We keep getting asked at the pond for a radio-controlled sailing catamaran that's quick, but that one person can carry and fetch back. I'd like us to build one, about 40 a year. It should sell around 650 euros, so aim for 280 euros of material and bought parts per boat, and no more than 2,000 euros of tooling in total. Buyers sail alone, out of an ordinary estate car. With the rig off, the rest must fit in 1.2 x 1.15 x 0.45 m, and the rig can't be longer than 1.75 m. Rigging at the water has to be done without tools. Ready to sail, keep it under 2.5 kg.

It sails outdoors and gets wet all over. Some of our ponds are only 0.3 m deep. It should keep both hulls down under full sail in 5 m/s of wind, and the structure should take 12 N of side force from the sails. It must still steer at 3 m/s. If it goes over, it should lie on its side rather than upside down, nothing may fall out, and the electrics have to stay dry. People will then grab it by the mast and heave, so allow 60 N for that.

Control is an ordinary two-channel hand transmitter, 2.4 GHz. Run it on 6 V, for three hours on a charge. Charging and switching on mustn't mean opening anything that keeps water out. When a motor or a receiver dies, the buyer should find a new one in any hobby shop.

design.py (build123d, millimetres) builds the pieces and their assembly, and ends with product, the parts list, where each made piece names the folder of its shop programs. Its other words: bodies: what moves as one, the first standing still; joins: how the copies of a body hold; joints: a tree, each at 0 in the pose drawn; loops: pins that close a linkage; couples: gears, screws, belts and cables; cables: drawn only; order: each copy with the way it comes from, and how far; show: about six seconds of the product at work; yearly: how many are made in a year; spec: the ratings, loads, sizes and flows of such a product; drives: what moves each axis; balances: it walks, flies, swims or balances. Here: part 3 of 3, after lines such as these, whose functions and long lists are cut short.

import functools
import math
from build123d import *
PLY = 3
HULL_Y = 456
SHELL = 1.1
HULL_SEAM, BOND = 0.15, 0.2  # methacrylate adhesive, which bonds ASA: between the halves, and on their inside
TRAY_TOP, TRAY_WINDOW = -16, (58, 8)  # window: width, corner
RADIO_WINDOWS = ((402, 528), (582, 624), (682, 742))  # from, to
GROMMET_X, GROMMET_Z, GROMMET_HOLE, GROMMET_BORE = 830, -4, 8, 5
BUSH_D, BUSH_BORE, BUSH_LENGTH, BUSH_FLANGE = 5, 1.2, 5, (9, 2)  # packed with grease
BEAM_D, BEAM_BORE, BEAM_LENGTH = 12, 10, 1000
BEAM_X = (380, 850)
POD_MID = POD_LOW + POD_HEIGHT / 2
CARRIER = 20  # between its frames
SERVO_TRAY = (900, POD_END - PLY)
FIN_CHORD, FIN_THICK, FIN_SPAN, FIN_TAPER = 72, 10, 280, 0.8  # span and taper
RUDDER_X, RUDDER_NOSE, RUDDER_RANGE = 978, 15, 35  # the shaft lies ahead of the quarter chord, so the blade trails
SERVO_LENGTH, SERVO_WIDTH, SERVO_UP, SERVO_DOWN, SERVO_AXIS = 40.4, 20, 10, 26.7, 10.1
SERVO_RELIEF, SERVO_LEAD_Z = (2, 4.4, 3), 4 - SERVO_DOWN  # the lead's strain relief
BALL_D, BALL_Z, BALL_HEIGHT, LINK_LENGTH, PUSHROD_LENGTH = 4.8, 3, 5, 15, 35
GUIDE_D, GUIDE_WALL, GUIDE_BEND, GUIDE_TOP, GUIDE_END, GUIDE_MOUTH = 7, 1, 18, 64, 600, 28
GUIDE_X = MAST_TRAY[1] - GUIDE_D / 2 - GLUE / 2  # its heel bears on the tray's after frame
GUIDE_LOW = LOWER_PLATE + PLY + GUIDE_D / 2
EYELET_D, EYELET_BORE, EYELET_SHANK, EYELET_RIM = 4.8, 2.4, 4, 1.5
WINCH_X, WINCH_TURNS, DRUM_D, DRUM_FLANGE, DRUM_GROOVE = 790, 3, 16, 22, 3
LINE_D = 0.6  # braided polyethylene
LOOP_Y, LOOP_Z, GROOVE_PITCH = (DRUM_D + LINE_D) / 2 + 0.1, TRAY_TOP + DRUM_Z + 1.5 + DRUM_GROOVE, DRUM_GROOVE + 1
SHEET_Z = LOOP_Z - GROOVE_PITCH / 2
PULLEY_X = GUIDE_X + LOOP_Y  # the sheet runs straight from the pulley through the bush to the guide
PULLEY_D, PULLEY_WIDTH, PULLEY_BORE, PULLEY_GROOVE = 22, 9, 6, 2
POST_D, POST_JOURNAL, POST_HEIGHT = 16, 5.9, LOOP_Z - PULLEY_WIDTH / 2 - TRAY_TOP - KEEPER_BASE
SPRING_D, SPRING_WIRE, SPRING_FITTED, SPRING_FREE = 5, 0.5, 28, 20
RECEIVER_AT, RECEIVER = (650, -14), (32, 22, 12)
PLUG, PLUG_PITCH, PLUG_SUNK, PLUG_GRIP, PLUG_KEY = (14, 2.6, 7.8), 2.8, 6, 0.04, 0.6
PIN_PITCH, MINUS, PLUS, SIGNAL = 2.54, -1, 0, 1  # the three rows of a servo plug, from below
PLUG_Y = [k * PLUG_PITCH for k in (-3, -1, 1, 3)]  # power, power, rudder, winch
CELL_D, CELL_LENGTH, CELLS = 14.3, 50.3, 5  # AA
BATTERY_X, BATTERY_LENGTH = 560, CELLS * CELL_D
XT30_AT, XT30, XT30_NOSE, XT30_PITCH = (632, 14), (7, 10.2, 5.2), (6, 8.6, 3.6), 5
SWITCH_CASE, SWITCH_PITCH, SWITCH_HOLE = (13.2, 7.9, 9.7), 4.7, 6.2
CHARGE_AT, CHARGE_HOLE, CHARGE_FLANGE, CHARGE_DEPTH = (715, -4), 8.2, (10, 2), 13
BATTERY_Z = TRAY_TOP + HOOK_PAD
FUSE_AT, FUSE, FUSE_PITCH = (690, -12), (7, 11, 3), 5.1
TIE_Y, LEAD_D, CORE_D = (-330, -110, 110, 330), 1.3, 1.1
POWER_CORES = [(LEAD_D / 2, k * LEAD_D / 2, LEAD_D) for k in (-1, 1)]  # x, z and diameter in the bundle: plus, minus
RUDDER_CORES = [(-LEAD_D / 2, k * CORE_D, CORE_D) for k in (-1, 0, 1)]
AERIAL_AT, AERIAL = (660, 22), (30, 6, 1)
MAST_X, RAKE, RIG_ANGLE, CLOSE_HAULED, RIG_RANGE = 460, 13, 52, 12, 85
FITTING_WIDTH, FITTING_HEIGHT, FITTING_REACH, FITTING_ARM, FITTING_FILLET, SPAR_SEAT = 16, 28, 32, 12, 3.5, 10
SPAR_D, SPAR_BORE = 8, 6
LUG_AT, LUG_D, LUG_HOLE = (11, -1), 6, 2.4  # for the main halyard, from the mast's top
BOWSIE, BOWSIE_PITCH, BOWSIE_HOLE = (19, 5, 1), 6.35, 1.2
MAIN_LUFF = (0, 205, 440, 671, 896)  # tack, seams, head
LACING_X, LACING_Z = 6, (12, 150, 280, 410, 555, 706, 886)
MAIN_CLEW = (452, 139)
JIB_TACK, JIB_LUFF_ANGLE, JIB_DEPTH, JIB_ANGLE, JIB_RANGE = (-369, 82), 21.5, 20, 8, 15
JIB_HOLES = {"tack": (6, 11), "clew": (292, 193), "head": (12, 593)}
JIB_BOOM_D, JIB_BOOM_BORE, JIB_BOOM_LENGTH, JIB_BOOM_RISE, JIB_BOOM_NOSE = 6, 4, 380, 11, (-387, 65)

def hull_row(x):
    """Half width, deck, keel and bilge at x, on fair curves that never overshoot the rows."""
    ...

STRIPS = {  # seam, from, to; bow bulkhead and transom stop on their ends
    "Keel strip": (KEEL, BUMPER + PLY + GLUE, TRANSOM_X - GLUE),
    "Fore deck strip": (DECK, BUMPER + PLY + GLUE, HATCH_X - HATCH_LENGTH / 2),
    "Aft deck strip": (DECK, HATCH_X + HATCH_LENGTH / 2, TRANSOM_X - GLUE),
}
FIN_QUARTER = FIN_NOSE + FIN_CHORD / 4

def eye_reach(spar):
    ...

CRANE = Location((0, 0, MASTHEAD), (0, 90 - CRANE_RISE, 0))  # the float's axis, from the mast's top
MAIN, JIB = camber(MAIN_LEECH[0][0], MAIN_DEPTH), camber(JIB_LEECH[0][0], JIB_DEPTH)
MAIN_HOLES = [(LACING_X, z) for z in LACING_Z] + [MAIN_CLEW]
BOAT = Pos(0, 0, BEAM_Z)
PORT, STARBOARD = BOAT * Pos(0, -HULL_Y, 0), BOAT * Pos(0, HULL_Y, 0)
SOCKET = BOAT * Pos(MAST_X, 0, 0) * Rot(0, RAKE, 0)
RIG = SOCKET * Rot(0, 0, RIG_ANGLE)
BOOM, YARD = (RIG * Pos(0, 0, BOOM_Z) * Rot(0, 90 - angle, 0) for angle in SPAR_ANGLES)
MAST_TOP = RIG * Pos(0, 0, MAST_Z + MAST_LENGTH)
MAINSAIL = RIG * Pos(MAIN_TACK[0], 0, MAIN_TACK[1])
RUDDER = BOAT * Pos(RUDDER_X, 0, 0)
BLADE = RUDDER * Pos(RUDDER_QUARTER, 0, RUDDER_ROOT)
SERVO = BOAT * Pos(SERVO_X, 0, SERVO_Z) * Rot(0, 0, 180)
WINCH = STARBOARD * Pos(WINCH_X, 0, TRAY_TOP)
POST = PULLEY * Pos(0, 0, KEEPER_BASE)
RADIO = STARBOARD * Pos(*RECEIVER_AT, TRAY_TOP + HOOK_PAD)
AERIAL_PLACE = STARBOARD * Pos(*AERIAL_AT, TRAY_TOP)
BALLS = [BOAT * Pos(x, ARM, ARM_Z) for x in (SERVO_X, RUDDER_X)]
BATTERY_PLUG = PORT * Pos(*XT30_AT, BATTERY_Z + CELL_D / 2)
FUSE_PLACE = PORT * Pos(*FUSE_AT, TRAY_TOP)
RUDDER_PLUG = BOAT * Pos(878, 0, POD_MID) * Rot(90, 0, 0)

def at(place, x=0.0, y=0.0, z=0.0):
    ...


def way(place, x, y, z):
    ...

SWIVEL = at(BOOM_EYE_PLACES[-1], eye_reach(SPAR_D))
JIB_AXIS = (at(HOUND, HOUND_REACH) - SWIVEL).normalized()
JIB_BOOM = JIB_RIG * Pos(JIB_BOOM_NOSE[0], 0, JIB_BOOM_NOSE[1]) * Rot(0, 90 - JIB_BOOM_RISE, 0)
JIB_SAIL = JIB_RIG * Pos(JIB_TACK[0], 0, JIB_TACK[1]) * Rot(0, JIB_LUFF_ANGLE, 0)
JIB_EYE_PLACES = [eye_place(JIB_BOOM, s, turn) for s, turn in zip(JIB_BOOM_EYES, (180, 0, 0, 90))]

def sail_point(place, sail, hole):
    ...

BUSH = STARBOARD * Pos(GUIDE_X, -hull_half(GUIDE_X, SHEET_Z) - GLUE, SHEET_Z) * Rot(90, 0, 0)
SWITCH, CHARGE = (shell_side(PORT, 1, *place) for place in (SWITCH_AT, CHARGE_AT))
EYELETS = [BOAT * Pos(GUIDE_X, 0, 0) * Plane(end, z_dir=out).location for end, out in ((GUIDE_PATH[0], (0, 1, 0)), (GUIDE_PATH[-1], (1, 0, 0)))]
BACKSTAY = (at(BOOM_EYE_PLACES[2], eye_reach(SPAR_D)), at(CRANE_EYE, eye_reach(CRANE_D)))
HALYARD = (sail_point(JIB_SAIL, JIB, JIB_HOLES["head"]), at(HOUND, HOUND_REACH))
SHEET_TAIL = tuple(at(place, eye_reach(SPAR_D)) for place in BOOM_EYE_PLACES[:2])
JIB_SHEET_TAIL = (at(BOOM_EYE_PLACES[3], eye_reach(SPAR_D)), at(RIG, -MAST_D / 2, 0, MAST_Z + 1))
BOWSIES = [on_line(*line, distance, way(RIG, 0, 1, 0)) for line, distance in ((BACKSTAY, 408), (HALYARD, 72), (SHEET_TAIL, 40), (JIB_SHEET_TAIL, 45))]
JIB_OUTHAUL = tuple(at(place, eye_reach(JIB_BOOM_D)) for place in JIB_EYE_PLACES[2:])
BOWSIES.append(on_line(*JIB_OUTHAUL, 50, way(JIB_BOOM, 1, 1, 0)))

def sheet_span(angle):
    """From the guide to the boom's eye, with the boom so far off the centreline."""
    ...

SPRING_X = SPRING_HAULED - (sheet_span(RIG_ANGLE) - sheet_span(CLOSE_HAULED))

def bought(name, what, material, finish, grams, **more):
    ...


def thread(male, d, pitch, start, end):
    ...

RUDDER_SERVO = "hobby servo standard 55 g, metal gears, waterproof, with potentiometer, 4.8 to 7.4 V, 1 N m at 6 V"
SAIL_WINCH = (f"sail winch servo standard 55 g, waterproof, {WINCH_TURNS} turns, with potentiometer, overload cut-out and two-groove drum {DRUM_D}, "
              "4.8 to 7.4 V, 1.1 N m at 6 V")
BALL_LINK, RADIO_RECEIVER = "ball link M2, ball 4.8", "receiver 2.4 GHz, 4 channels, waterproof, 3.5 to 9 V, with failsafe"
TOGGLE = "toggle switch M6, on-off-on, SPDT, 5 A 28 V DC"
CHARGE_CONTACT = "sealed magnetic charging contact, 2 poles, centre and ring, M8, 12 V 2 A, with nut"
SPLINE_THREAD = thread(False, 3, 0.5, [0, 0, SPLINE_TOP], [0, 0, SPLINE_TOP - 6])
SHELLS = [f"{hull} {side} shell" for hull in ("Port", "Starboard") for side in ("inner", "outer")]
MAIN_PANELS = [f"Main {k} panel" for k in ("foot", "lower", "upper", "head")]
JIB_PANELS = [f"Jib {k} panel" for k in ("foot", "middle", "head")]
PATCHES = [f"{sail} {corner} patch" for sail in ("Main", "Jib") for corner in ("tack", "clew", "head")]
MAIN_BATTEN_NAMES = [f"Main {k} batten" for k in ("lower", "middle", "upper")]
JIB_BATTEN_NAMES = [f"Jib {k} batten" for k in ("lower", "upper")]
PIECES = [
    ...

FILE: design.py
    bought("Guide eyelet", f"polished ceramic eyelet, bore {EYELET_BORE}, shank {EYELET_D}", "alumina ceramic", "white plastic", 0.4),
    bought("Drain bung", "silicone bung for an 8 mm hole", "silicone", "#f03a1e rubber", 0.8),
    bought("Vent patch", "self-adhesive vent patch 10, watertight membrane on polyester fleece", "fabric", "white fabric", 0.05),
    *[bought(name, "braided polyester cord 0.8 mm", "polyester cord", "#404040 fabric", 0.05, flexible=True)
      for name in ("Luff loop", "Clew loop", "Jib loop", "Jib swivel")],
    bought("Rudder servo case", RUDDER_SERVO, "PA6-GF30", "#141c38 plastic", 53.8),
    bought("Rudder servo output", RUDDER_SERVO, "brass", "brass", 1.2, threads=SPLINE_THREAD),
    bought("Servo horn", RUDDER_SERVO, "acetal (POM)", "black plastic", 1),
    bought("Winch case", SAIL_WINCH, "PA6-GF30", "black plastic", 53.8),
    bought("Winch output", SAIL_WINCH, "brass", "brass", 1.2, threads=SPLINE_THREAD),
    bought("Winch drum", SAIL_WINCH, "acetal (POM)", "white plastic", 5),
    bought("Link ball", BALL_LINK, "brass", "nickel plated", 0.4),
    bought("Link socket", BALL_LINK, "PA6", "black plastic", 0.3),
    bought("Pushrod", f"stainless threaded rod M2 x {PUSHROD_LENGTH}", "stainless steel 304", "stainless steel", 0.8,
           threads=thread(True, 2, -0.4, [0, 0, 0], [0, 0, PUSHROD_LENGTH])),
    bought("Receiver case", RADIO_RECEIVER, "ABS", "black plastic", 4),
    bought("Receiver board", RADIO_RECEIVER, "FR4", "green plastic", 3),
    bought("Receiver aerial", "self-adhesive strip antenna 2.4 GHz, 30 x 6, with coaxial lead", "copper", "black plastic", 0.6),
    bought("Receiver pad", "self-adhesive hook-and-loop pad 28 x 20", "fabric", "black fabric", 0.5),
    bought("Battery pad", "self-adhesive hook-and-loop pad 50 x 40", "fabric", "black fabric", 1.5),
    bought("Fuse", "resettable fuse (PPTC), 3 A hold, 16 V, radial 5.1", "epoxy", "yellow plastic", 0.5),
    *[bought(name, "marine polyurethane sealant", "polyurethane", "black rubber", 0.1) for name in ("Port lead seal", "Starboard lead seal")],
    bought("Servo plug", "servo plug, 3 pins at 2.54, keyed, 3 A", "PA6", "black plastic", 0.5),
    bought("Lead socket", "servo extension socket, 3 pins at 2.54, keyed, 3 A", "PA6", "black plastic", 0.7),
    bought("Battery plug", "XT30 plug, 2 poles, keyed, 15 A", "PA6", "yellow plastic", 1),
    bought("Battery socket", "XT30 socket, 2 poles, keyed, 15 A", "PA6", "yellow plastic", 1),
    bought("Battery", "NiMH battery pack 5 x AA, 6 V 2 Ah", "nickel cells in shrink sleeve", "green plastic", 140),
    bought("Battery strap", "hook-and-loop strap 12 x 250", "fabric", "black fabric", 1.5, flexible=True),
    bought("Switch", TOGGLE, "brass", "nickel plated", 4, threads=thread(True, 6, 0.75, [0, 0, 0.5], [0, 0, 9])),
    bought("Switch boot", "sealing boot for toggle switches, with brass nut M6 x 0.75", "brass in a silicone hood", "black rubber", 1.5,
           threads=thread(False, 6, 0.75, [0, 0, 0], [0, 0, 5])),
    bought("Charge contact", CHARGE_CONTACT, "brass", "nickel plated", 3, threads=thread(True, 8, 1, [0, 0, 0], [0, 0, -8])),
    bought("Charge nut", CHARGE_CONTACT, "brass", "nickel plated", 0.6, threads=thread(False, 8, 1, [0, 0, 0], [0, 0, 2])),
    bought("Pulley washer", "large washer ISO7093 M3, 9 x 0.8, stainless", "stainless steel 316", "stainless steel", 0.35),
    bought("Grommet", "rubber grommet for an 8 mm hole, 8 x 5, 1 mm panel", "rubber", "black rubber", 0.48, flexible=True),
    bought("Cable tie", "cable tie 2.5 x 100, nylon, 80 N", "PA6", "black plastic", 0.2, flexible=True),
    *[{name: {"bought": size, "material": "stainless steel 316", "finish": "stainless steel"}} for name, size in (
        ("Servo screw", "TAPPING 2.9x9.5"), ("Horn screw", "ISO7045 M3x6"), ("Link screw", "ISO7045 M2x10"), ("Link nut", "ISO4032 M2"),
        ("Tiller screw", "ISO4026 M3x5"), ("Foil screw", "WOOD 2x16"), ("Fin washer", "ISO7089 M5"), ("Fin nut", "ISO7040 M5"),
        ("Pulley screw", "ISO7045 M3x35"), ("Pulley nut", "ISO10511 M3"))],
]


def copies(name, *numbers):
    """Copies by number; one number alone is a count."""
    return [f"{name}-{k}" for k in (numbers if len(numbers) > 1 else range(1, numbers[0] + 1))]


def first(*names):
    return [f"{name}-1" for name in names]


def joined(these, those, how="glue"):
    these, those = ([v] if isinstance(v, str) else v for v in (these, those))
    return [[a, b, how] for a in these for b in those]


def xyz(point):
    return [round(v, 3) for v in Vector(point)]


def put(what, side=None, travel=40, **more):
    step = {"put": [what] if isinstance(what, str) else what, **more}
    return {**step, "from": xyz(side), "travel": travel} if side is not None else step


def group(name, *steps):
    return {"group": name, "steps": list(steps)}


AFT, FORE, TO_STARBOARD, TO_PORT, ABOVE, BELOW = (1, 0, 0), (-1, 0, 0), (0, 1, 0), (0, -1, 0), (0, 0, 1), (0, 0, -1)
UP_MAST = way(RIG, 0, 0, 1)
MAST_PLATES, RUDDER_PLATES = first("Upper mast plate", "Lower mast plate"), first("Servo plate", "Lower rudder plate")
HULL_SHELLS = (first(*SHELLS[:2]), first(*SHELLS[2:]))  # port, starboard; each inner, outer
FIN_HALVES = first("Port fin half", "Starboard fin half")
TRAYS = first("Battery tray", "Radio tray")
MAIN_SHEETS, JIB_SHEETS = first(*MAIN_PANELS), first(*JIB_PANELS)
BATTENS = [*first(*MAIN_BATTEN_NAMES), *copies("Gaff batten", 2), *first(*JIB_BATTEN_NAMES)]
PATCHED = dict(zip(PATCHES, [MAIN_SHEETS[0], MAIN_SHEETS[0], MAIN_SHEETS[3], JIB_SHEETS[0], JIB_SHEETS[0], JIB_SHEETS[2]]))
LUFF_LOOPS = copies("Luff loop", len(LACING_Z))

BODIES = {
    "frame": [],
    "rudder": [*first("Rudder blade", "T foil", "Rudder shaft", "Tiller", "Tiller screw"), *copies("Foil screw", 2),
               "Link ball-2", "Link screw-2", "Link nut-2"],
    "horn": first("Rudder servo output", "Servo horn", "Horn screw", "Link ball", "Link screw", "Link nut"),
    "pushrod": ["Pushrod-1", *copies("Link socket", 2)],
    "drum": ["Winch output-1", "Winch drum-1", "Horn screw-2"],
    "pulley": ["Return pulley-1"],
    "rig": [*first("Mast foot", "Foot plug", "Mast clip", "Socket sleeve", "Thrust collar", "Boom sleeve", "Boom fitting", "Mast", "Main boom", "Yard", "Hound",
                   "Masthead cap", "Masthead float", "Crane rod", "Crane eye", "Clew loop", "Jib swivel"), *copies("Boom eye", 5), *MAIN_SHEETS, *BATTENS[:5], *LUFF_LOOPS,
            *[c for name in PATCHES[:3] for c in copies(name, 2)], *copies("Batten sticker", 10), *copies("Bowsie", 4)],
    "jib": [*first("Jib boom", "Jib luff tape"), *copies("Jib boom eye", 4), *copies("Jib loop", 2), "Bowsie-5", *JIB_SHEETS, *BATTENS[5:],
            *[c for name in PATCHES[3:] for c in copies(name, 2)], *copies("Batten sticker", 11, 12, 13, 14)],
}


def hull_parts(k):
    """Frames, sleeves and joining strips of hull k, and its doublers to port and to starboard; each pair fore, then aft."""
    doublers = [copies("Beam doubler", 4 * k - 3 + side, 4 * k - 1 + side) for side in (0, 1)]
    return [f"Fore hull frame-{k}", f"Aft hull frame-{k}"], copies("Beam sleeve", 2 * k - 1, 2 * k), [f"{name}-{k}" for name in STRIPS], doublers


def hull_joins(k):
    inner, outer = HULL_SHELLS[k - 1]
    frames, sleeves, strips, doublers = hull_parts(k)
    joins = joined([inner, outer], [*frames, *sleeves, *strips, f"Bow bulkhead-{k}", f"Transom-{k}", f"Hatch cover-{k}", TRAYS[k - 1]])
    for shell, pair in zip((outer, inner) if k == 1 else (inner, outer), doublers):
        joins += joined(shell, pair)
    for n, (frame, sleeve) in enumerate(zip(frames, sleeves)):
        joins += joined([frame, sleeve], [pair[n] for pair in doublers]) + joined(frame, [sleeve, strips[0], strips[n + 1], TRAYS[k - 1]])
        joins += joined(sleeve, f"Crossbeam-{n + 1}")
    return [*joins, *joined(inner, [outer, f"Grommet-{k}"]), *joined(f"Bow bulkhead-{k}", f"Bow bumper-{k}"), [f"Transom-{k}", f"Drain bung-{k}", "press"]]


JOINS = [
    *joined(copies("Pod tube", 4), copies("Carrier frame", 4) + copies("Tray frame", 4)),
    *[j for k in (0, 1) for j in joined(copies("Carrier cheek", 2 * k + 1, 2 * k + 2), [*copies("Carrier frame", 2 * k + 1, 2 * k + 2), f"Crossbeam-{k + 1}"])],
    *joined(MAST_PLATES, [*copies("Tray frame", 2), "Mast tube-1", *copies("Fin tube", 2), "Sheet guide-1"]),
    *joined("Sheet guide-1", ["Tray frame-2", *copies("Guide eyelet", 2)]),
    *joined("Mast tube-1", copies("Mast bush", 2), "press"),
    *joined(RUDDER_PLATES, [*copies("Tray frame", 3, 4), "Stern plate-1", "Rudder tube-1"]),
    *joined("Servo plate-1", copies("Screw pad", 2)),
    *joined("Radio tray-1", [*copies("Screw pad", 3, 4), *first("Pulley doubler", "Receiver pad", "Receiver aerial")]),
    *joined(FIN_HALVES, [*copies("Fin rod", 2), "Root plate-1"]), *joined(*FIN_HALVES),
    *joined("Rudder blade-1", first("Rudder shaft", "T foil")),
    # Grommets, switch, boot and charging contact are bedded in sealant. Hatch covers and vent patch stick by their own adhesive
    *hull_joins(1), *hull_joins(2),
    *joined("Sheet bush-1", "Starboard inner shell-1"), *joined(first("Vent patch", "Switch", "Charge contact"), "Port inner shell-1"),
    *joined("Battery tray-1", first("Battery pad", "Fuse")),
    *joined("Grommet-1", "Port lead seal-1"), *joined("Grommet-2", "Starboard lead seal-1"),
    # Receiver and battery hold on their pads by hook and loop, and pull off
    *joined("Receiver pad-1", "Receiver case-1"), *joined("Battery pad-1", "Battery-1"),
    # The plugs hold by their sprung contacts, and pull out
    *joined("Receiver case-1", copies("Servo plug", 4), "press"),
    ["Lead socket-1", "Servo plug-5", "press"], ["Battery socket-1", "Battery plug-1", "press"],
    # The strap closes by hook and loop, the cable ties by their ratchets
    *joined("Battery strap-1", first("Battery", "Battery tray"), "tie"),
    *joined("Crossbeam-2", copies("Cable tie", 4), "tie"),
    *joined("Mast foot-1", first("Foot plug", "Socket sleeve", "Thrust collar", "Boom sleeve", "Boom fitting", "Mast")),
    ["Foot plug-1", "Mast clip-1", "clamp"],
    *joined("Boom fitting-1", first("Main boom", "Yard")),
    *joined("Main boom-1", copies("Boom eye", 3)),
    *joined("Yard-1", copies("Boom eye", 4, 5)),
    *joined("Jib boom-1", copies("Jib boom eye", 4)),
    *joined("Mast-1", first("Hound", "Masthead cap")),
    *joined("Masthead cap-1", "Masthead float-1"),
    *joined("Crane rod-1", first("Masthead cap", "Masthead float", "Crane eye")),
    # Seams and battens hold by double-sided tape; patches, luff tape and stickers are self-adhesive
    *[[a, b, "glue"] for sheets in (MAIN_SHEETS, JIB_SHEETS) for a, b in zip(sheets, sheets[1:])],
    *[j for name, panel in PATCHED.items() for j in joined(panel, copies(name, 2))],
    *joined("Jib luff tape-1", JIB_SHEETS[::2]),
    *[[b, p, "glue"] for b, p in zip(BATTENS, [MAIN_SHEETS[k] for k in (0, 2, 2, 3, 3)] + JIB_SHEETS[::2])],
    *[j for k, b in enumerate(BATTENS) for j in joined(b, copies("Batten sticker", 2 * k + 1, 2 * k + 2))],
    *joined("Mast-1", LUFF_LOOPS, "tie"),
    *[[loop, MAIN_SHEETS[sum(z > seam for seam in MAIN_LUFF[1:])], "tie"] for loop, z in zip(LUFF_LOOPS, LACING_Z)],
    ["Clew loop-1", "Main boom-1", "tie"], ["Clew loop-1", MAIN_SHEETS[0], "tie"],
    *joined(copies("Jib loop", 2), ["Jib boom-1", JIB_SHEETS[0]], "tie"),
    *joined("Jib swivel-1", ["Boom eye-5", "Jib boom eye-2"], "tie"),
]


def carrier_steps(k):
    return group(f"carrier {k}", put(f"Carrier frame-{2 * k - 1}"), put(copies("Carrier cheek", 2 * k - 1, 2 * k), AFT), put(f"Carrier frame-{2 * k}", AFT))


def hull_steps(k, outboard, *fittings):
    """Tray, frames, sleeves and strips are joined first; they then line up the two shells."""
    inner, outer = HULL_SHELLS[k - 1]
    frames, sleeves, strips, doublers = hull_parts(k)
    inboard = -Vector(outboard)
    return group(f"hull {k}", put(f"@tray {k}"), put(frames[0], FORE), put(frames[1], AFT), put(doublers[0], TO_PORT), put(doublers[1], TO_STARBOARD),
                 put(sleeves, outboard, 100), put(strips[0], BELOW), put(strips[1:], ABOVE),
                 put(inner, inboard, 100), put(f"Transom-{k}", outboard, 100), put(outer, outboard, 100),
                 put(f"Bow bulkhead-{k}", FORE), put(f"Bow bumper-{k}", FORE), put(f"Drain bung-{k}", AFT), put(f"Grommet-{k}", inboard), *fittings)


def through_hatch(what, place, back):
    """Let down through the hatch, and brought up to the skin from inside."""
    return {"put": [what], "path": [xyz(way(place, 0, 0, -back)), [0, 0, 50]]}


def sail_steps(place, sheets, patches, *extras):
    windward, leeward = way(place, 0, -1, 0), way(place, 0, 1, 0)
    return [put(sheets[::2]), put(sheets[1::2], leeward), put(first(*patches), windward), put([f"{name}-2" for name in patches], leeward),
            *[put(what, leeward if lee else windward) for what, lee in extras]]


ORDER = [
    carrier_steps(1),
    carrier_steps(2),
    group("mast tray", put("Tray frame-1"), put(MAST_PLATES, AFT), put("Sheet guide-1", AFT, 60), put("Tray frame-2", AFT, 80),
          put("Guide liner-1", in_place="threaded"), put("Guide eyelet-1", TO_STARBOARD), put("Guide eyelet-2", AFT),
          put("Mast tube-1", UP_MAST, 100), put("Mast bush-1", UP_MAST), put("Mast bush-2", -UP_MAST), put(copies("Fin tube", 2), ABOVE, 70)),
    group("servo tray", put("Servo plate-1"), put(copies("Screw pad", 2), BELOW), put("Tray frame-3", FORE), put("Lower rudder plate-1", AFT),
          put("Tray frame-4", AFT, 50), put("Stern plate-1", AFT), put("Rudder tube-1", BELOW, 80)),
    put("@mast tray"),
    put(copies("Pod tube", 4), AFT, 200),
    put("@carrier 1", FORE),
    put("@carrier 2", AFT, 150),
    put("@servo tray", AFT, 100),
    put(copies("Crossbeam", 2), TO_PORT, 560),
    group("fin", put(FIN_HALVES[0]), put(copies("Fin rod", 2), TO_STARBOARD), put(FIN_HALVES[1], TO_STARBOARD), put("Root plate-1", ABOVE, 70)),
    put("@fin", BELOW, 80),
    put(copies("Fin washer", 2), ABOVE, 15),
    put(copies("Fin nut", 2), ABOVE, 15),
    group("rudder", put("Rudder blade-1"), put("T foil-1", BELOW), put(copies("Foil screw", 2), BELOW), put("Rudder shaft-1", ABOVE, 80)),
    put("@rudder", BELOW, 100),
    put("Tiller-1", ABOVE),
    put("Tiller screw-1", TO_PORT),  # with thread lock, as are the link nuts and the charging contact's nut
    put(first("Rudder servo case", "Rudder servo output"), ABOVE, 50),
    put(copies("Servo screw", 4), ABOVE),
    put("Servo horn-1", ABOVE),
    put("Horn screw-1", ABOVE),
    group("pushrod", put("Pushrod-1"), put(first("Link socket", "Link ball"), FORE), put(["Link socket-2", "Link ball-2"], AFT)),
    put("@pushrod", ABOVE),
    put(copies("Link screw", 2), ABOVE),
    {"put": copies("Link nut", 2), "path": [[0, 0, -3.2], [0, 30, 0]]},
    group("tray 1", put("Battery tray-1"), put(first("Fuse", "Battery pad"), ABOVE)),
    group("tray 2", put("Radio tray-1"), put(copies("Screw pad", 3, 4), BELOW), put("Line keeper-1", ABOVE), put("Pulley post-1", ABOVE),
          put("Return pulley-1", ABOVE), put("Pulley washer-1", ABOVE), put("Pulley screw-1", ABOVE),
          put("Pulley doubler-1", BELOW), put("Pulley washer-2", BELOW), put("Pulley nut-1", BELOW)),
    hull_steps(1, TO_PORT, put("Vent patch-1", TO_STARBOARD), through_hatch("Switch-1", SWITCH, 36), put("Switch boot-1", way(SWITCH, 0, 0, 1)),
               put("Charge contact-1", way(CHARGE, 0, 0, 1)), through_hatch("Charge nut-1", CHARGE, 20)),
    hull_steps(2, TO_STARBOARD, put("Sheet bush-1", TO_PORT)),
    put("@hull 1", TO_PORT, 100),
    put("@hull 2", TO_STARBOARD, 100),
    put(first("Winch case", "Winch output"), ABOVE, 80),  # its lead first, and up again through the window ahead of it
    put(copies("Servo screw", 5, 6, 7, 8), ABOVE, 60),
    put("Winch drum-1", ABOVE),
    put("Horn screw-2", ABOVE),
    put("Loop spring-1", ABOVE),
    group("receiver", put(first("Receiver case", "Receiver board")), put("Receiver pad-1", BELOW), put(copies("Servo plug", 4), AFT)),
    put("@receiver", ABOVE, 60),
    put("Receiver aerial-1", ABOVE, 60),
    put("Battery-1", ABOVE, 60),
    put("Battery strap-1", in_place="wound"),
    group("battery plug", put("Battery socket-1"), put("Battery plug-1", FORE)),
    put("@battery plug", ABOVE, 60),
    group("rudder plug", put("Lead socket-1"), put("Servo plug-5", AFT)),
    put("@rudder plug", ABOVE, 60),
    # The leads are threaded through the grommets before their plugs are crimped on; the plug in the pod is packed with grease.
    put(copies("Cable tie", 4), in_place="wound"),
    put(first("Port lead seal", "Starboard lead seal"), in_place="poured"),  # squeezed in from a cartridge
    put(copies("Hatch cover", 2), ABOVE),
    group("mainsail", *sail_steps(MAINSAIL, MAIN_SHEETS, PATCHES[:3], (BATTENS[:4], False), (BATTENS[4], True),
                                  (copies("Batten sticker", 8), False), (copies("Batten sticker", 9, 10), True))),
    group("jib", *sail_steps(JIB_SAIL, JIB_SHEETS, PATCHES[3:], (["Jib luff tape-1", *BATTENS[5:]], False), (copies("Batten sticker", 11, 12, 13, 14), False))),
    group("jib boom", put("Jib boom-1"), put(copies("Jib boom eye", 3), way(JIB_BOOM, 0, 0, -1), 300), put("Jib boom eye-4", way(JIB_BOOM, 0, 0, 1))),
    group("rig", put("Mast foot-1"), *[put(f"{name}-1", UP_MAST, 270) for name in ("Socket sleeve", "Thrust collar", "Boom sleeve", "Boom fitting", "Mast")],
          put("Foot plug-1", -UP_MAST), put("Main boom-1", way(BOOM, 0, 0, 1)), put("Yard-1", way(YARD, 0, 0, 1)),
          put(copies("Boom eye", 3), way(BOOM, 0, 0, 1), 420), put(copies("Boom eye", 4, 5), way(YARD, 0, 0, 1), 200),
          put("Hound-1", UP_MAST, 450), put("Masthead cap-1", UP_MAST),
          *[put(f"{name}-1", way(MAST_TOP * CRANE, 0, 0, 1), 340) for name in ("Crane rod", "Masthead float", "Crane eye")],
          put("@mainsail", way(RIG, 0, 1, 0), 100), put([*LUFF_LOOPS, "Clew loop-1"], in_place="tied"),
          put("@jib boom", way(RIG, 0, 1, 0), 100), put("Jib swivel-1", in_place="tied"),
          put("@jib", way(RIG, 0, 1, 0), 100), put(copies("Jib loop", 2), in_place="tied"), put(copies("Bowsie", 5), in_place="threaded")),
    put("@rig", UP_MAST, 110),
    put("Mast clip-1", way(RIG, -1, 0, 0)),
]


def cable(d, finish, *points):
    """Points are (body, place, direction)."""
    return {"d": d, "finish": finish, "through": [[body, xyz(place), xyz(Vector(direction).normalized())] for body, place, direction in points]}


def lead(finish, *points, d=LEAD_D):
    """A wire in the boat's frame; points are x, y, z and a direction."""
    return cable(d, finish, *[("frame", at(BOAT, x, y, z), direction) for x, y, z, direction in points])


def taut(start, a, end, b):
    return cable(LINE_D, LINE, (start, a, b - a), (end, b, b - a))


def adjustable(start, ends, bowsie, body="rig"):
    """A line that runs through two holes of a bowsie, round an eye, and back to a knot in the third."""
    knot, *holes = [(body, at(bowsie, k * BOWSIE_PITCH, 0, BOWSIE[2] / 2), way(bowsie, 1, 0, (-1) ** k / 2)) for k in (-1, 0, 1)]
    along = ends[1] - ends[0]
    near = [(body, at(bowsie, x * BOWSIE_PITCH, 0, z), along) for x, z in ((-1, -LINE_D), (2, -LINE_D), (-2, BOWSIE[2] + LINE_D))]
    eye = (start, ends[0], along)
    return [cable(LINE_D, LINE, eye, near[0], *holes, near[1], (body, ends[1], along)), cable(LINE_D, LINE, eye, near[2], knot)]


def on_loop(body, x, side, direction, groove=0):
    return body, at(STARBOARD, x, side * LOOP_Y, LOOP_Z + groove * GROOVE_PITCH / 2), direction


def along_beam(dx, z, start):
    """From y = start along the front of the rear beam and into the starboard hull; dx and z place the core in its bundle."""
    x, skin = BEAM_X[1] - BEAM_D / 2 - LEAD_D - 0.2, HULL_Y - hull_row(GROMMET_X)[0]
    grommets = [(GROMMET_X + dx, side * skin + dy, GROMMET_Z + z, TO_STARBOARD) for side in (-1, 1) for dy in (-4, 4)]
    pod = [(GROMMET_X + 3 + dx, y, z, TO_STARBOARD) for y in (-30, 30)]
    run = sorted([*grommets, *pod, *[(x + dx, y, z, TO_STARBOARD) for y in TIE_Y]], key=lambda p: p[1])
    return [p for p in run if p[1] >= start]


def behind_pin(slot, row, back=0, aside=0):
    """Where a core leaves one pin of a plug in the receiver."""
    return boat(at(RADIO, RECEIVER[0] / 2 - PLUG_SUNK + PLUG[0] + back, PLUG_Y[slot] + aside, RECEIVER[2] / 2 + row * PIN_PITCH))


def into_receiver(slot, row):
    return [(*behind_pin(slot, row, back), FORE) for back in (20, 0)]


def past_winch(y, z):
    """Forward along the starboard hull's inner side, between the winch and the skin."""
    return [(x, HULL_Y + y, z, FORE) for x in (WINCH_X + 10, WINCH_X - 44)]


def onto(place, x, y, z, inward=1):
    """A wire's end on a terminal in the port hull's side; inward -1 if the wire starts there."""
    return [(*boat(at(place, x, y, z - dz)), (0, inward, 0)) for dz in (5, 0)][::inward]


def boat(point):
    return tuple(point - at(BOAT))


LINE = "#909088 fabric"
SERVO_CORES = [(row, row * CORE_D, colour) for row, colour in ((MINUS, "brown plastic"), (PLUS, "red plastic"), (SIGNAL, "orange plastic"))]
SOCKET_TAIL = PLUG_SUNK - 16
FUSE_LEGS = [boat(at(FUSE_PLACE, k * FUSE_PITCH / 2, FUSE[1] / 2 + 2.5, FUSE[2] / 2)) for k in (-1, 1)]
TERMINAL_Z = -SHELL - HULL_SEAM - SWITCH_CASE[2] - 4
SHEET_KNOT = SPRING_X + SPRING_FITTED
WINCH_RATIO = math.degrees((sheet_span(RIG_RANGE) - sheet_span(0)) / LOOP_Y) / RIG_RANGE  # drum to rig
GUIDE_OUT = at(EYELETS[1], 0, 0, EYELET_RIM + 2)
UNDER_SPRING = LOOP_Z - SPRING_D / 2 - LINE_D
SHEET_WAY = [
    ((SHEET_KNOT, HULL_Y + LOOP_Y, UNDER_SPRING), FORE), ((SPRING_X, HULL_Y + LOOP_Y, UNDER_SPRING), FORE),
    ((PULLEY_X + PULLEY_D, HULL_Y + LOOP_Y, SHEET_Z), FORE), ((PULLEY_X, HULL_Y + LOOP_Y, SHEET_Z), FORE), ((GUIDE_X, HULL_Y, SHEET_Z), TO_PORT),
    (boat(at(BUSH, 0, 0, BUSH_FLANGE[1] + 1)), TO_PORT), (boat(at(EYELETS[0], 0, 0, EYELET_RIM + 1)), TO_PORT),
    ((GUIDE_X, GUIDE_BEND, GUIDE_LOW), TO_PORT), ((GUIDE_X, 0, GUIDE_LOW + GUIDE_BEND), ABOVE),
    ((GUIDE_X, 0, GUIDE_TOP - GUIDE_BEND), ABOVE), ((GUIDE_X + GUIDE_BEND, 0, GUIDE_TOP), AFT), (boat(at(EYELETS[1], 0, 0, EYELET_RIM)), AFT),
]

# Supply: one rail from five NiMH cells of 2 Ah, 6 V and 7.25 V off the charger, 4 A at most, through the XT30 plug, and the fuse and the switch in its plus core.
# Charging, 1 A: the switch turns the plus core from the receiver to the charging contact, which is dead under sail and when off.
# Receiver, 0.05 A: power lead of 0.5 mm2 along the rear beam, to two plugs in its first two sockets, bridged pin to pin; strip aerial beside it.
# In all four plugs minus is on the bottom pin and plus on the middle one; the top pin is the signal, and is empty in the two power plugs.
# Rudder servo, 2 A at stall, own driver and potentiometer: its lead, the plug in the pod and the extension, into the third socket.
# Winch, 2 A at stall, own driver and potentiometer: its lead, into the fourth socket. No brake, fan or stop button.
CABLES = [
    *[lead(colour, (BATTERY_X + BATTERY_LENGTH / 2, XT30_AT[1] - HULL_Y + k, BATTERY_Z + CELL_D / 2, AFT), (*boat(at(BATTERY_PLUG, -XT30[0], k * XT30_PITCH / 2)), AFT))
      for colour, k in (("red plastic", -1), ("black plastic", 1))],
    lead("red plastic", (*boat(at(BATTERY_PLUG, XT30[0] + XT30_NOSE[0], -XT30_PITCH / 2)), AFT), (*FUSE_LEGS[0], TO_PORT)),
    lead("red plastic", (*FUSE_LEGS[1], TO_STARBOARD), (CHARGE_AT[0], 8 - HULL_Y, TRAY_TOP + 3, AFT), *onto(SWITCH, 0, 0, TERMINAL_Z)),
    lead("red plastic", *onto(SWITCH, SWITCH_PITCH, 0, TERMINAL_Z, -1), *onto(CHARGE, -1.8, 0, -CHARGE_DEPTH)),
    lead("red plastic", *onto(SWITCH, -SWITCH_PITCH, 0, TERMINAL_Z, -1), (775, 14 - HULL_Y, -10, AFT), (812, 14 - HULL_Y, -9, (1, 0.6, 0.2)),
         *along_beam(*POWER_CORES[0][:2], -HULL_Y), (820, HULL_Y - 27, -7, (-1, 0.2, -0.2)), *past_winch(-26, -8), *into_receiver(0, PLUS)),
    lead("black plastic", (*boat(at(BATTERY_PLUG, XT30[0] + XT30_NOSE[0], XT30_PITCH / 2)), AFT), *onto(CHARGE, 1.8, -1, -CHARGE_DEPTH)),
    lead("black plastic", *onto(CHARGE, 1.8, 1, -CHARGE_DEPTH, -1), (740, 12 - HULL_Y, -3, AFT), (812, 14 - HULL_Y, -5, (1, 0.5, 0.1)),
         *along_beam(*POWER_CORES[1][:2], -HULL_Y), (820, HULL_Y - 30, -5, (-1, 0.2, -0.2)), *past_winch(-29, -10), *into_receiver(0, MINUS)),
    *[lead(colour, (*behind_pin(0, row), (1, 0.2, 0)), (*behind_pin(0, row, 10, 1.5 * PLUG_PITCH), TO_STARBOARD), (*behind_pin(1, row), (-1, -0.4, 0)))
      for colour, row in (("red plastic", PLUS), ("black plastic", MINUS))],
    *[core for row, k, colour in SERVO_CORES for core in (
        # rudder servo, its extension, winch
        lead(colour, (*boat(at(SERVO, SERVO_AXIS + SERVO_RELIEF[0], -k, SERVO_LEAD_Z)), FORE), (SERVO_TRAY[0], k, POD_MID - 1, (-1, 0, 0.2)),
             (*boat(at(RUDDER_PLUG, PLUG[0], 0, -row * PIN_PITCH)), FORE), d=CORE_D),
        lead(colour, (*boat(at(RUDDER_PLUG, SOCKET_TAIL, 0, -row * PIN_PITCH)), FORE), (BEAM_X[1], 0, POD_MID + 2 + k, FORE),
             (BEAM_X[1] - CARRIER / 2 - PLY, 0, POD_MID + k, FORE), (GROMMET_X - 4, 14, POD_MID - 2 + k, TO_STARBOARD),
             *along_beam(RUDDER_CORES[0][0], k, TIE_Y[2]), (820, HULL_Y - 23, k - 5, (-1, 0.2, -0.2)), *past_winch(-21, k - 7), *into_receiver(2, row), d=CORE_D),
        lead(colour, *[(*boat(at(WINCH, SERVO_AXIS + dx, dy + side * k, SERVO_LEAD_Z)), direction)
                       for dx, dy, side, direction in ((SERVO_RELIEF[0], 0, 1, AFT), (SERVO_RELIEF[0], -16, -1, FORE), (-SERVO_LENGTH, -16, -1, FORE))],
             (RADIO_WINDOWS[2][1] - 12 + k, HULL_Y - 6, TRAY_TOP - PLY, ABOVE), *into_receiver(3, row), d=CORE_D))],
    # aerial lead
    lead("grey plastic", *[(*boat(at(RADIO, dx - RECEIVER[0] / 2, 0, 4)), FORE) for dx in (2, -1)], (RECEIVER_AT[0] - 23, HULL_Y + 4, TRAY_TOP + 4, TO_STARBOARD),
         (*boat(at(AERIAL_PLACE, 1 - AERIAL[0] / 2, 0, 1)), (1, 0, -0.2)), d=CORE_D),
    # the winch's return line: from the drum's upper groove round the pulley to the spring's forward hook
    cable(LINE_D, LINE, on_loop("drum", WINCH_X, -1, FORE, 1), on_loop("pulley", PULLEY_X, -1, FORE, 1)),
    cable(LINE_D, LINE, on_loop("frame", PULLEY_X, -1, FORE, 1), on_loop("frame", PULLEY_X - LOOP_Y, 0, TO_STARBOARD, 1), on_loop("frame", PULLEY_X, 1, AFT, 1),
          on_loop("frame", SPRING_X + 1, 1, AFT)),
    # the sheet: from the drum's lower groove to its knot on the spring's after hook, then round the pulley and through bush and guide to the boom
    cable(LINE_D, LINE, on_loop("drum", WINCH_X, 1, FORE, -1), on_loop("frame", SHEET_KNOT + 8, 1, FORE),
          *[("frame", at(BOAT, *point), direction) for point, direction in SHEET_WAY],
          *[(body, GUIDE_OUT + (SHEET_TAIL[0] - GUIDE_OUT) * share, SHEET_TAIL[0] - GUIDE_OUT) for body, share in (("frame", 0.05), ("rig", 1))]),
    cable(LINE_D, LINE, on_loop("frame", SHEET_KNOT + 8, 1, FORE), on_loop("frame", SHEET_KNOT - 1, 1, FORE)),
    *adjustable("rig", SHEET_TAIL, BOWSIES[2]),
    # backstay, outhaul, downhaul, main halyard, forestay, jib halyard, jib sheet
    *adjustable("rig", BACKSTAY, BOWSIES[0]),
    taut("rig", sail_point(MAINSAIL, MAIN, MAIN_CLEW), "rig", BACKSTAY[0]),
    taut("rig", sail_point(MAINSAIL, MAIN, MAIN_HOLES[0]), "rig", at(BOOM, -SPAR_D / 2, 0, FITTING_REACH + 1)),
    taut("rig", sail_point(MAINSAIL, MAIN, MAIN_HOLES[-2]), "rig", at(MAST_TOP, LUG_AT[0], 0, LUG_AT[1])),
    taut("jib", at(JIB_EYE_PLACES[0], eye_reach(JIB_BOOM_D)), "rig", HALYARD[1]),
    *adjustable("jib", HALYARD, BOWSIES[1]),
    taut("jib", at(JIB_EYE_PLACES[2], eye_reach(JIB_BOOM_D)), "rig", JIB_SHEET_TAIL[0]),
    *adjustable("rig", JIB_SHEET_TAIL, BOWSIES[3]),
    # the jib's tack line and outhaul
    taut("jib", sail_point(JIB_SAIL, JIB, JIB_HOLES["tack"]), "jib", at(JIB_EYE_PLACES[0], eye_reach(JIB_BOOM_D))),
    taut("jib", sail_point(JIB_SAIL, JIB, JIB_HOLES["clew"]), "jib", JIB_OUTHAUL[1]),
    *adjustable("jib", JIB_OUTHAUL, BOWSIES[4], "jib"),
]


SIDE_FORCE, SAIL_CENTRE = 12, 475  # newtons, and height on the mast
RECOVERY_FORCE = 60  # newtons on the clip: the boat is lifted out of the water by its mast, at three times its weight
HELM_FORCE, HELM_CENTRE = 37, 95  # newtons with the helm over at 3 m/s, and depth on the blade


def hinge(name, on, moves, place, axis=ABOVE, **more):
    return {"name": name, "type": "hinge", "on": on, "moves": moves, "at": xyz(place), "axis": xyz(axis), **more}


product = {
    "name": "RC sailing catamaran",
    "yearly": 40,
    "pieces": {name: entry for piece in PIECES for name, entry in piece.items()},
    "bodies": BODIES,
    "joins": JOINS,
    "joints": [
        # The winch hauls the boom toward the centreline, and the wind takes it out to either side. With its clip pulled and the sheet untied, the rig lifts out.
        hinge("rig", "frame", "rig", at(SOCKET), UP_MAST, range=[-RIG_RANGE - RIG_ANGLE, RIG_RANGE - RIG_ANGLE]),
        hinge("jib", "rig", "jib", SWIVEL, JIB_AXIS, range=[-JIB_RANGE - JIB_ANGLE, JIB_RANGE - JIB_ANGLE], flexes="Jib swivel-1", holds_by="load"),
        hinge("winch", "frame", "drum", at(WINCH)),
        hinge("return pulley", "frame", "pulley", at(POST, 0, 0, POST_HEIGHT)),
        hinge("rudder", "frame", "rudder", at(RUDDER), range=[-RUDDER_RANGE, RUDDER_RANGE]),
        hinge("rudder servo", "frame", "horn", at(SERVO, 0, 0, SERVO_UP)),
        hinge("pushrod", "horn", "pushrod", at(BALLS[0], 0, 0, BALL_Z)),
    ],
    "loops": [{"between": ["pushrod", "rudder"], "type": "ball", "at": xyz(at(BALLS[1], 0, 0, BALL_Z)), "axis": ABOVE}],
    "couples": [
        # The drum pays out as the boom goes out to either side, so that it turns back once the boom has crossed the centreline.
        {"follows": "winch", "drive": "rig", "ratio": round(WINCH_RATIO, 2), "cable": True},
        {"follows": "return pulley", "drive": "winch", "ratio": 1, "cable": True},
    ],
    "drives": [
        # The winch stalls at 130 N. Pulley, liner and eyelet pass on half of it, and close-hauled the sheet's lever is 78: 5 N m.
        # The wind asks 1.1 N m at most, and the mast's bushes 0.1.
        {"joint": "rig", "by": ["Winch case-1", "Winch output-1"], "rated": 1.4, "peak": 4.2, "speed": 40},
        # Full helm asks 0.26 N m at 2 m/s and 0.6 at 3 m/s, with the friction of the shaft.
        {"joint": "rudder", "by": ["Rudder servo case-1", "Rudder servo output-1"], "rated": 0.33, "peak": 1, "speed": 315},
    ],
    "cables": CABLES,
    "order": ORDER,
    "balances": True,  # it floats on its hulls; ashore it needs a cradle
    "show": [
        {"move": {"rig": 12 - RIG_ANGLE}, "seconds": 1},
        {"move": {"rudder": -30, "rig": -RIG_ANGLE, "jib": -JIB_ANGLE}, "seconds": 0.5},
        {"move": {"rudder": 0, "rig": -2 * RIG_ANGLE, "jib": -2 * JIB_ANGLE}, "seconds": 1.3},
        {"move": {"rudder": 30, "rig": -RIG_ANGLE, "jib": -JIB_ANGLE}, "seconds": 1.3},
        {"move": {"rudder": 0, "rig": 80 - RIG_ANGLE, "jib": 0}, "seconds": 2},
        {"move": {"rig": 0}, "seconds": 0.7},
    ],
    "spec": {"grams": 1900, "volts": 6, "watts": 3, "run_hours": 3, "use": "outdoor, wet",
             "loads": [{"on": "Mast-1", "newtons": SIDE_FORCE, "way": TO_STARBOARD, "at": xyz(at(RIG, 0, 0, SAIL_CENTRE))},
                       {"on": "Mast-1", "newtons": RECOVERY_FORCE, "way": xyz(UP_MAST), "at": xyz(at(RIG, 0, 0, SAIL_CENTRE))},
                       {"on": FIN_HALVES[1], "newtons": SIDE_FORCE, "way": TO_PORT, "at": [FIN_QUARTER, 0, FIN_SPAN / 2]},
                       {"on": "Rudder blade-1", "newtons": HELM_FORCE, "way": TO_PORT, "at": xyz(at(BLADE, 0, 0, -HELM_CENTRE))}]},
}
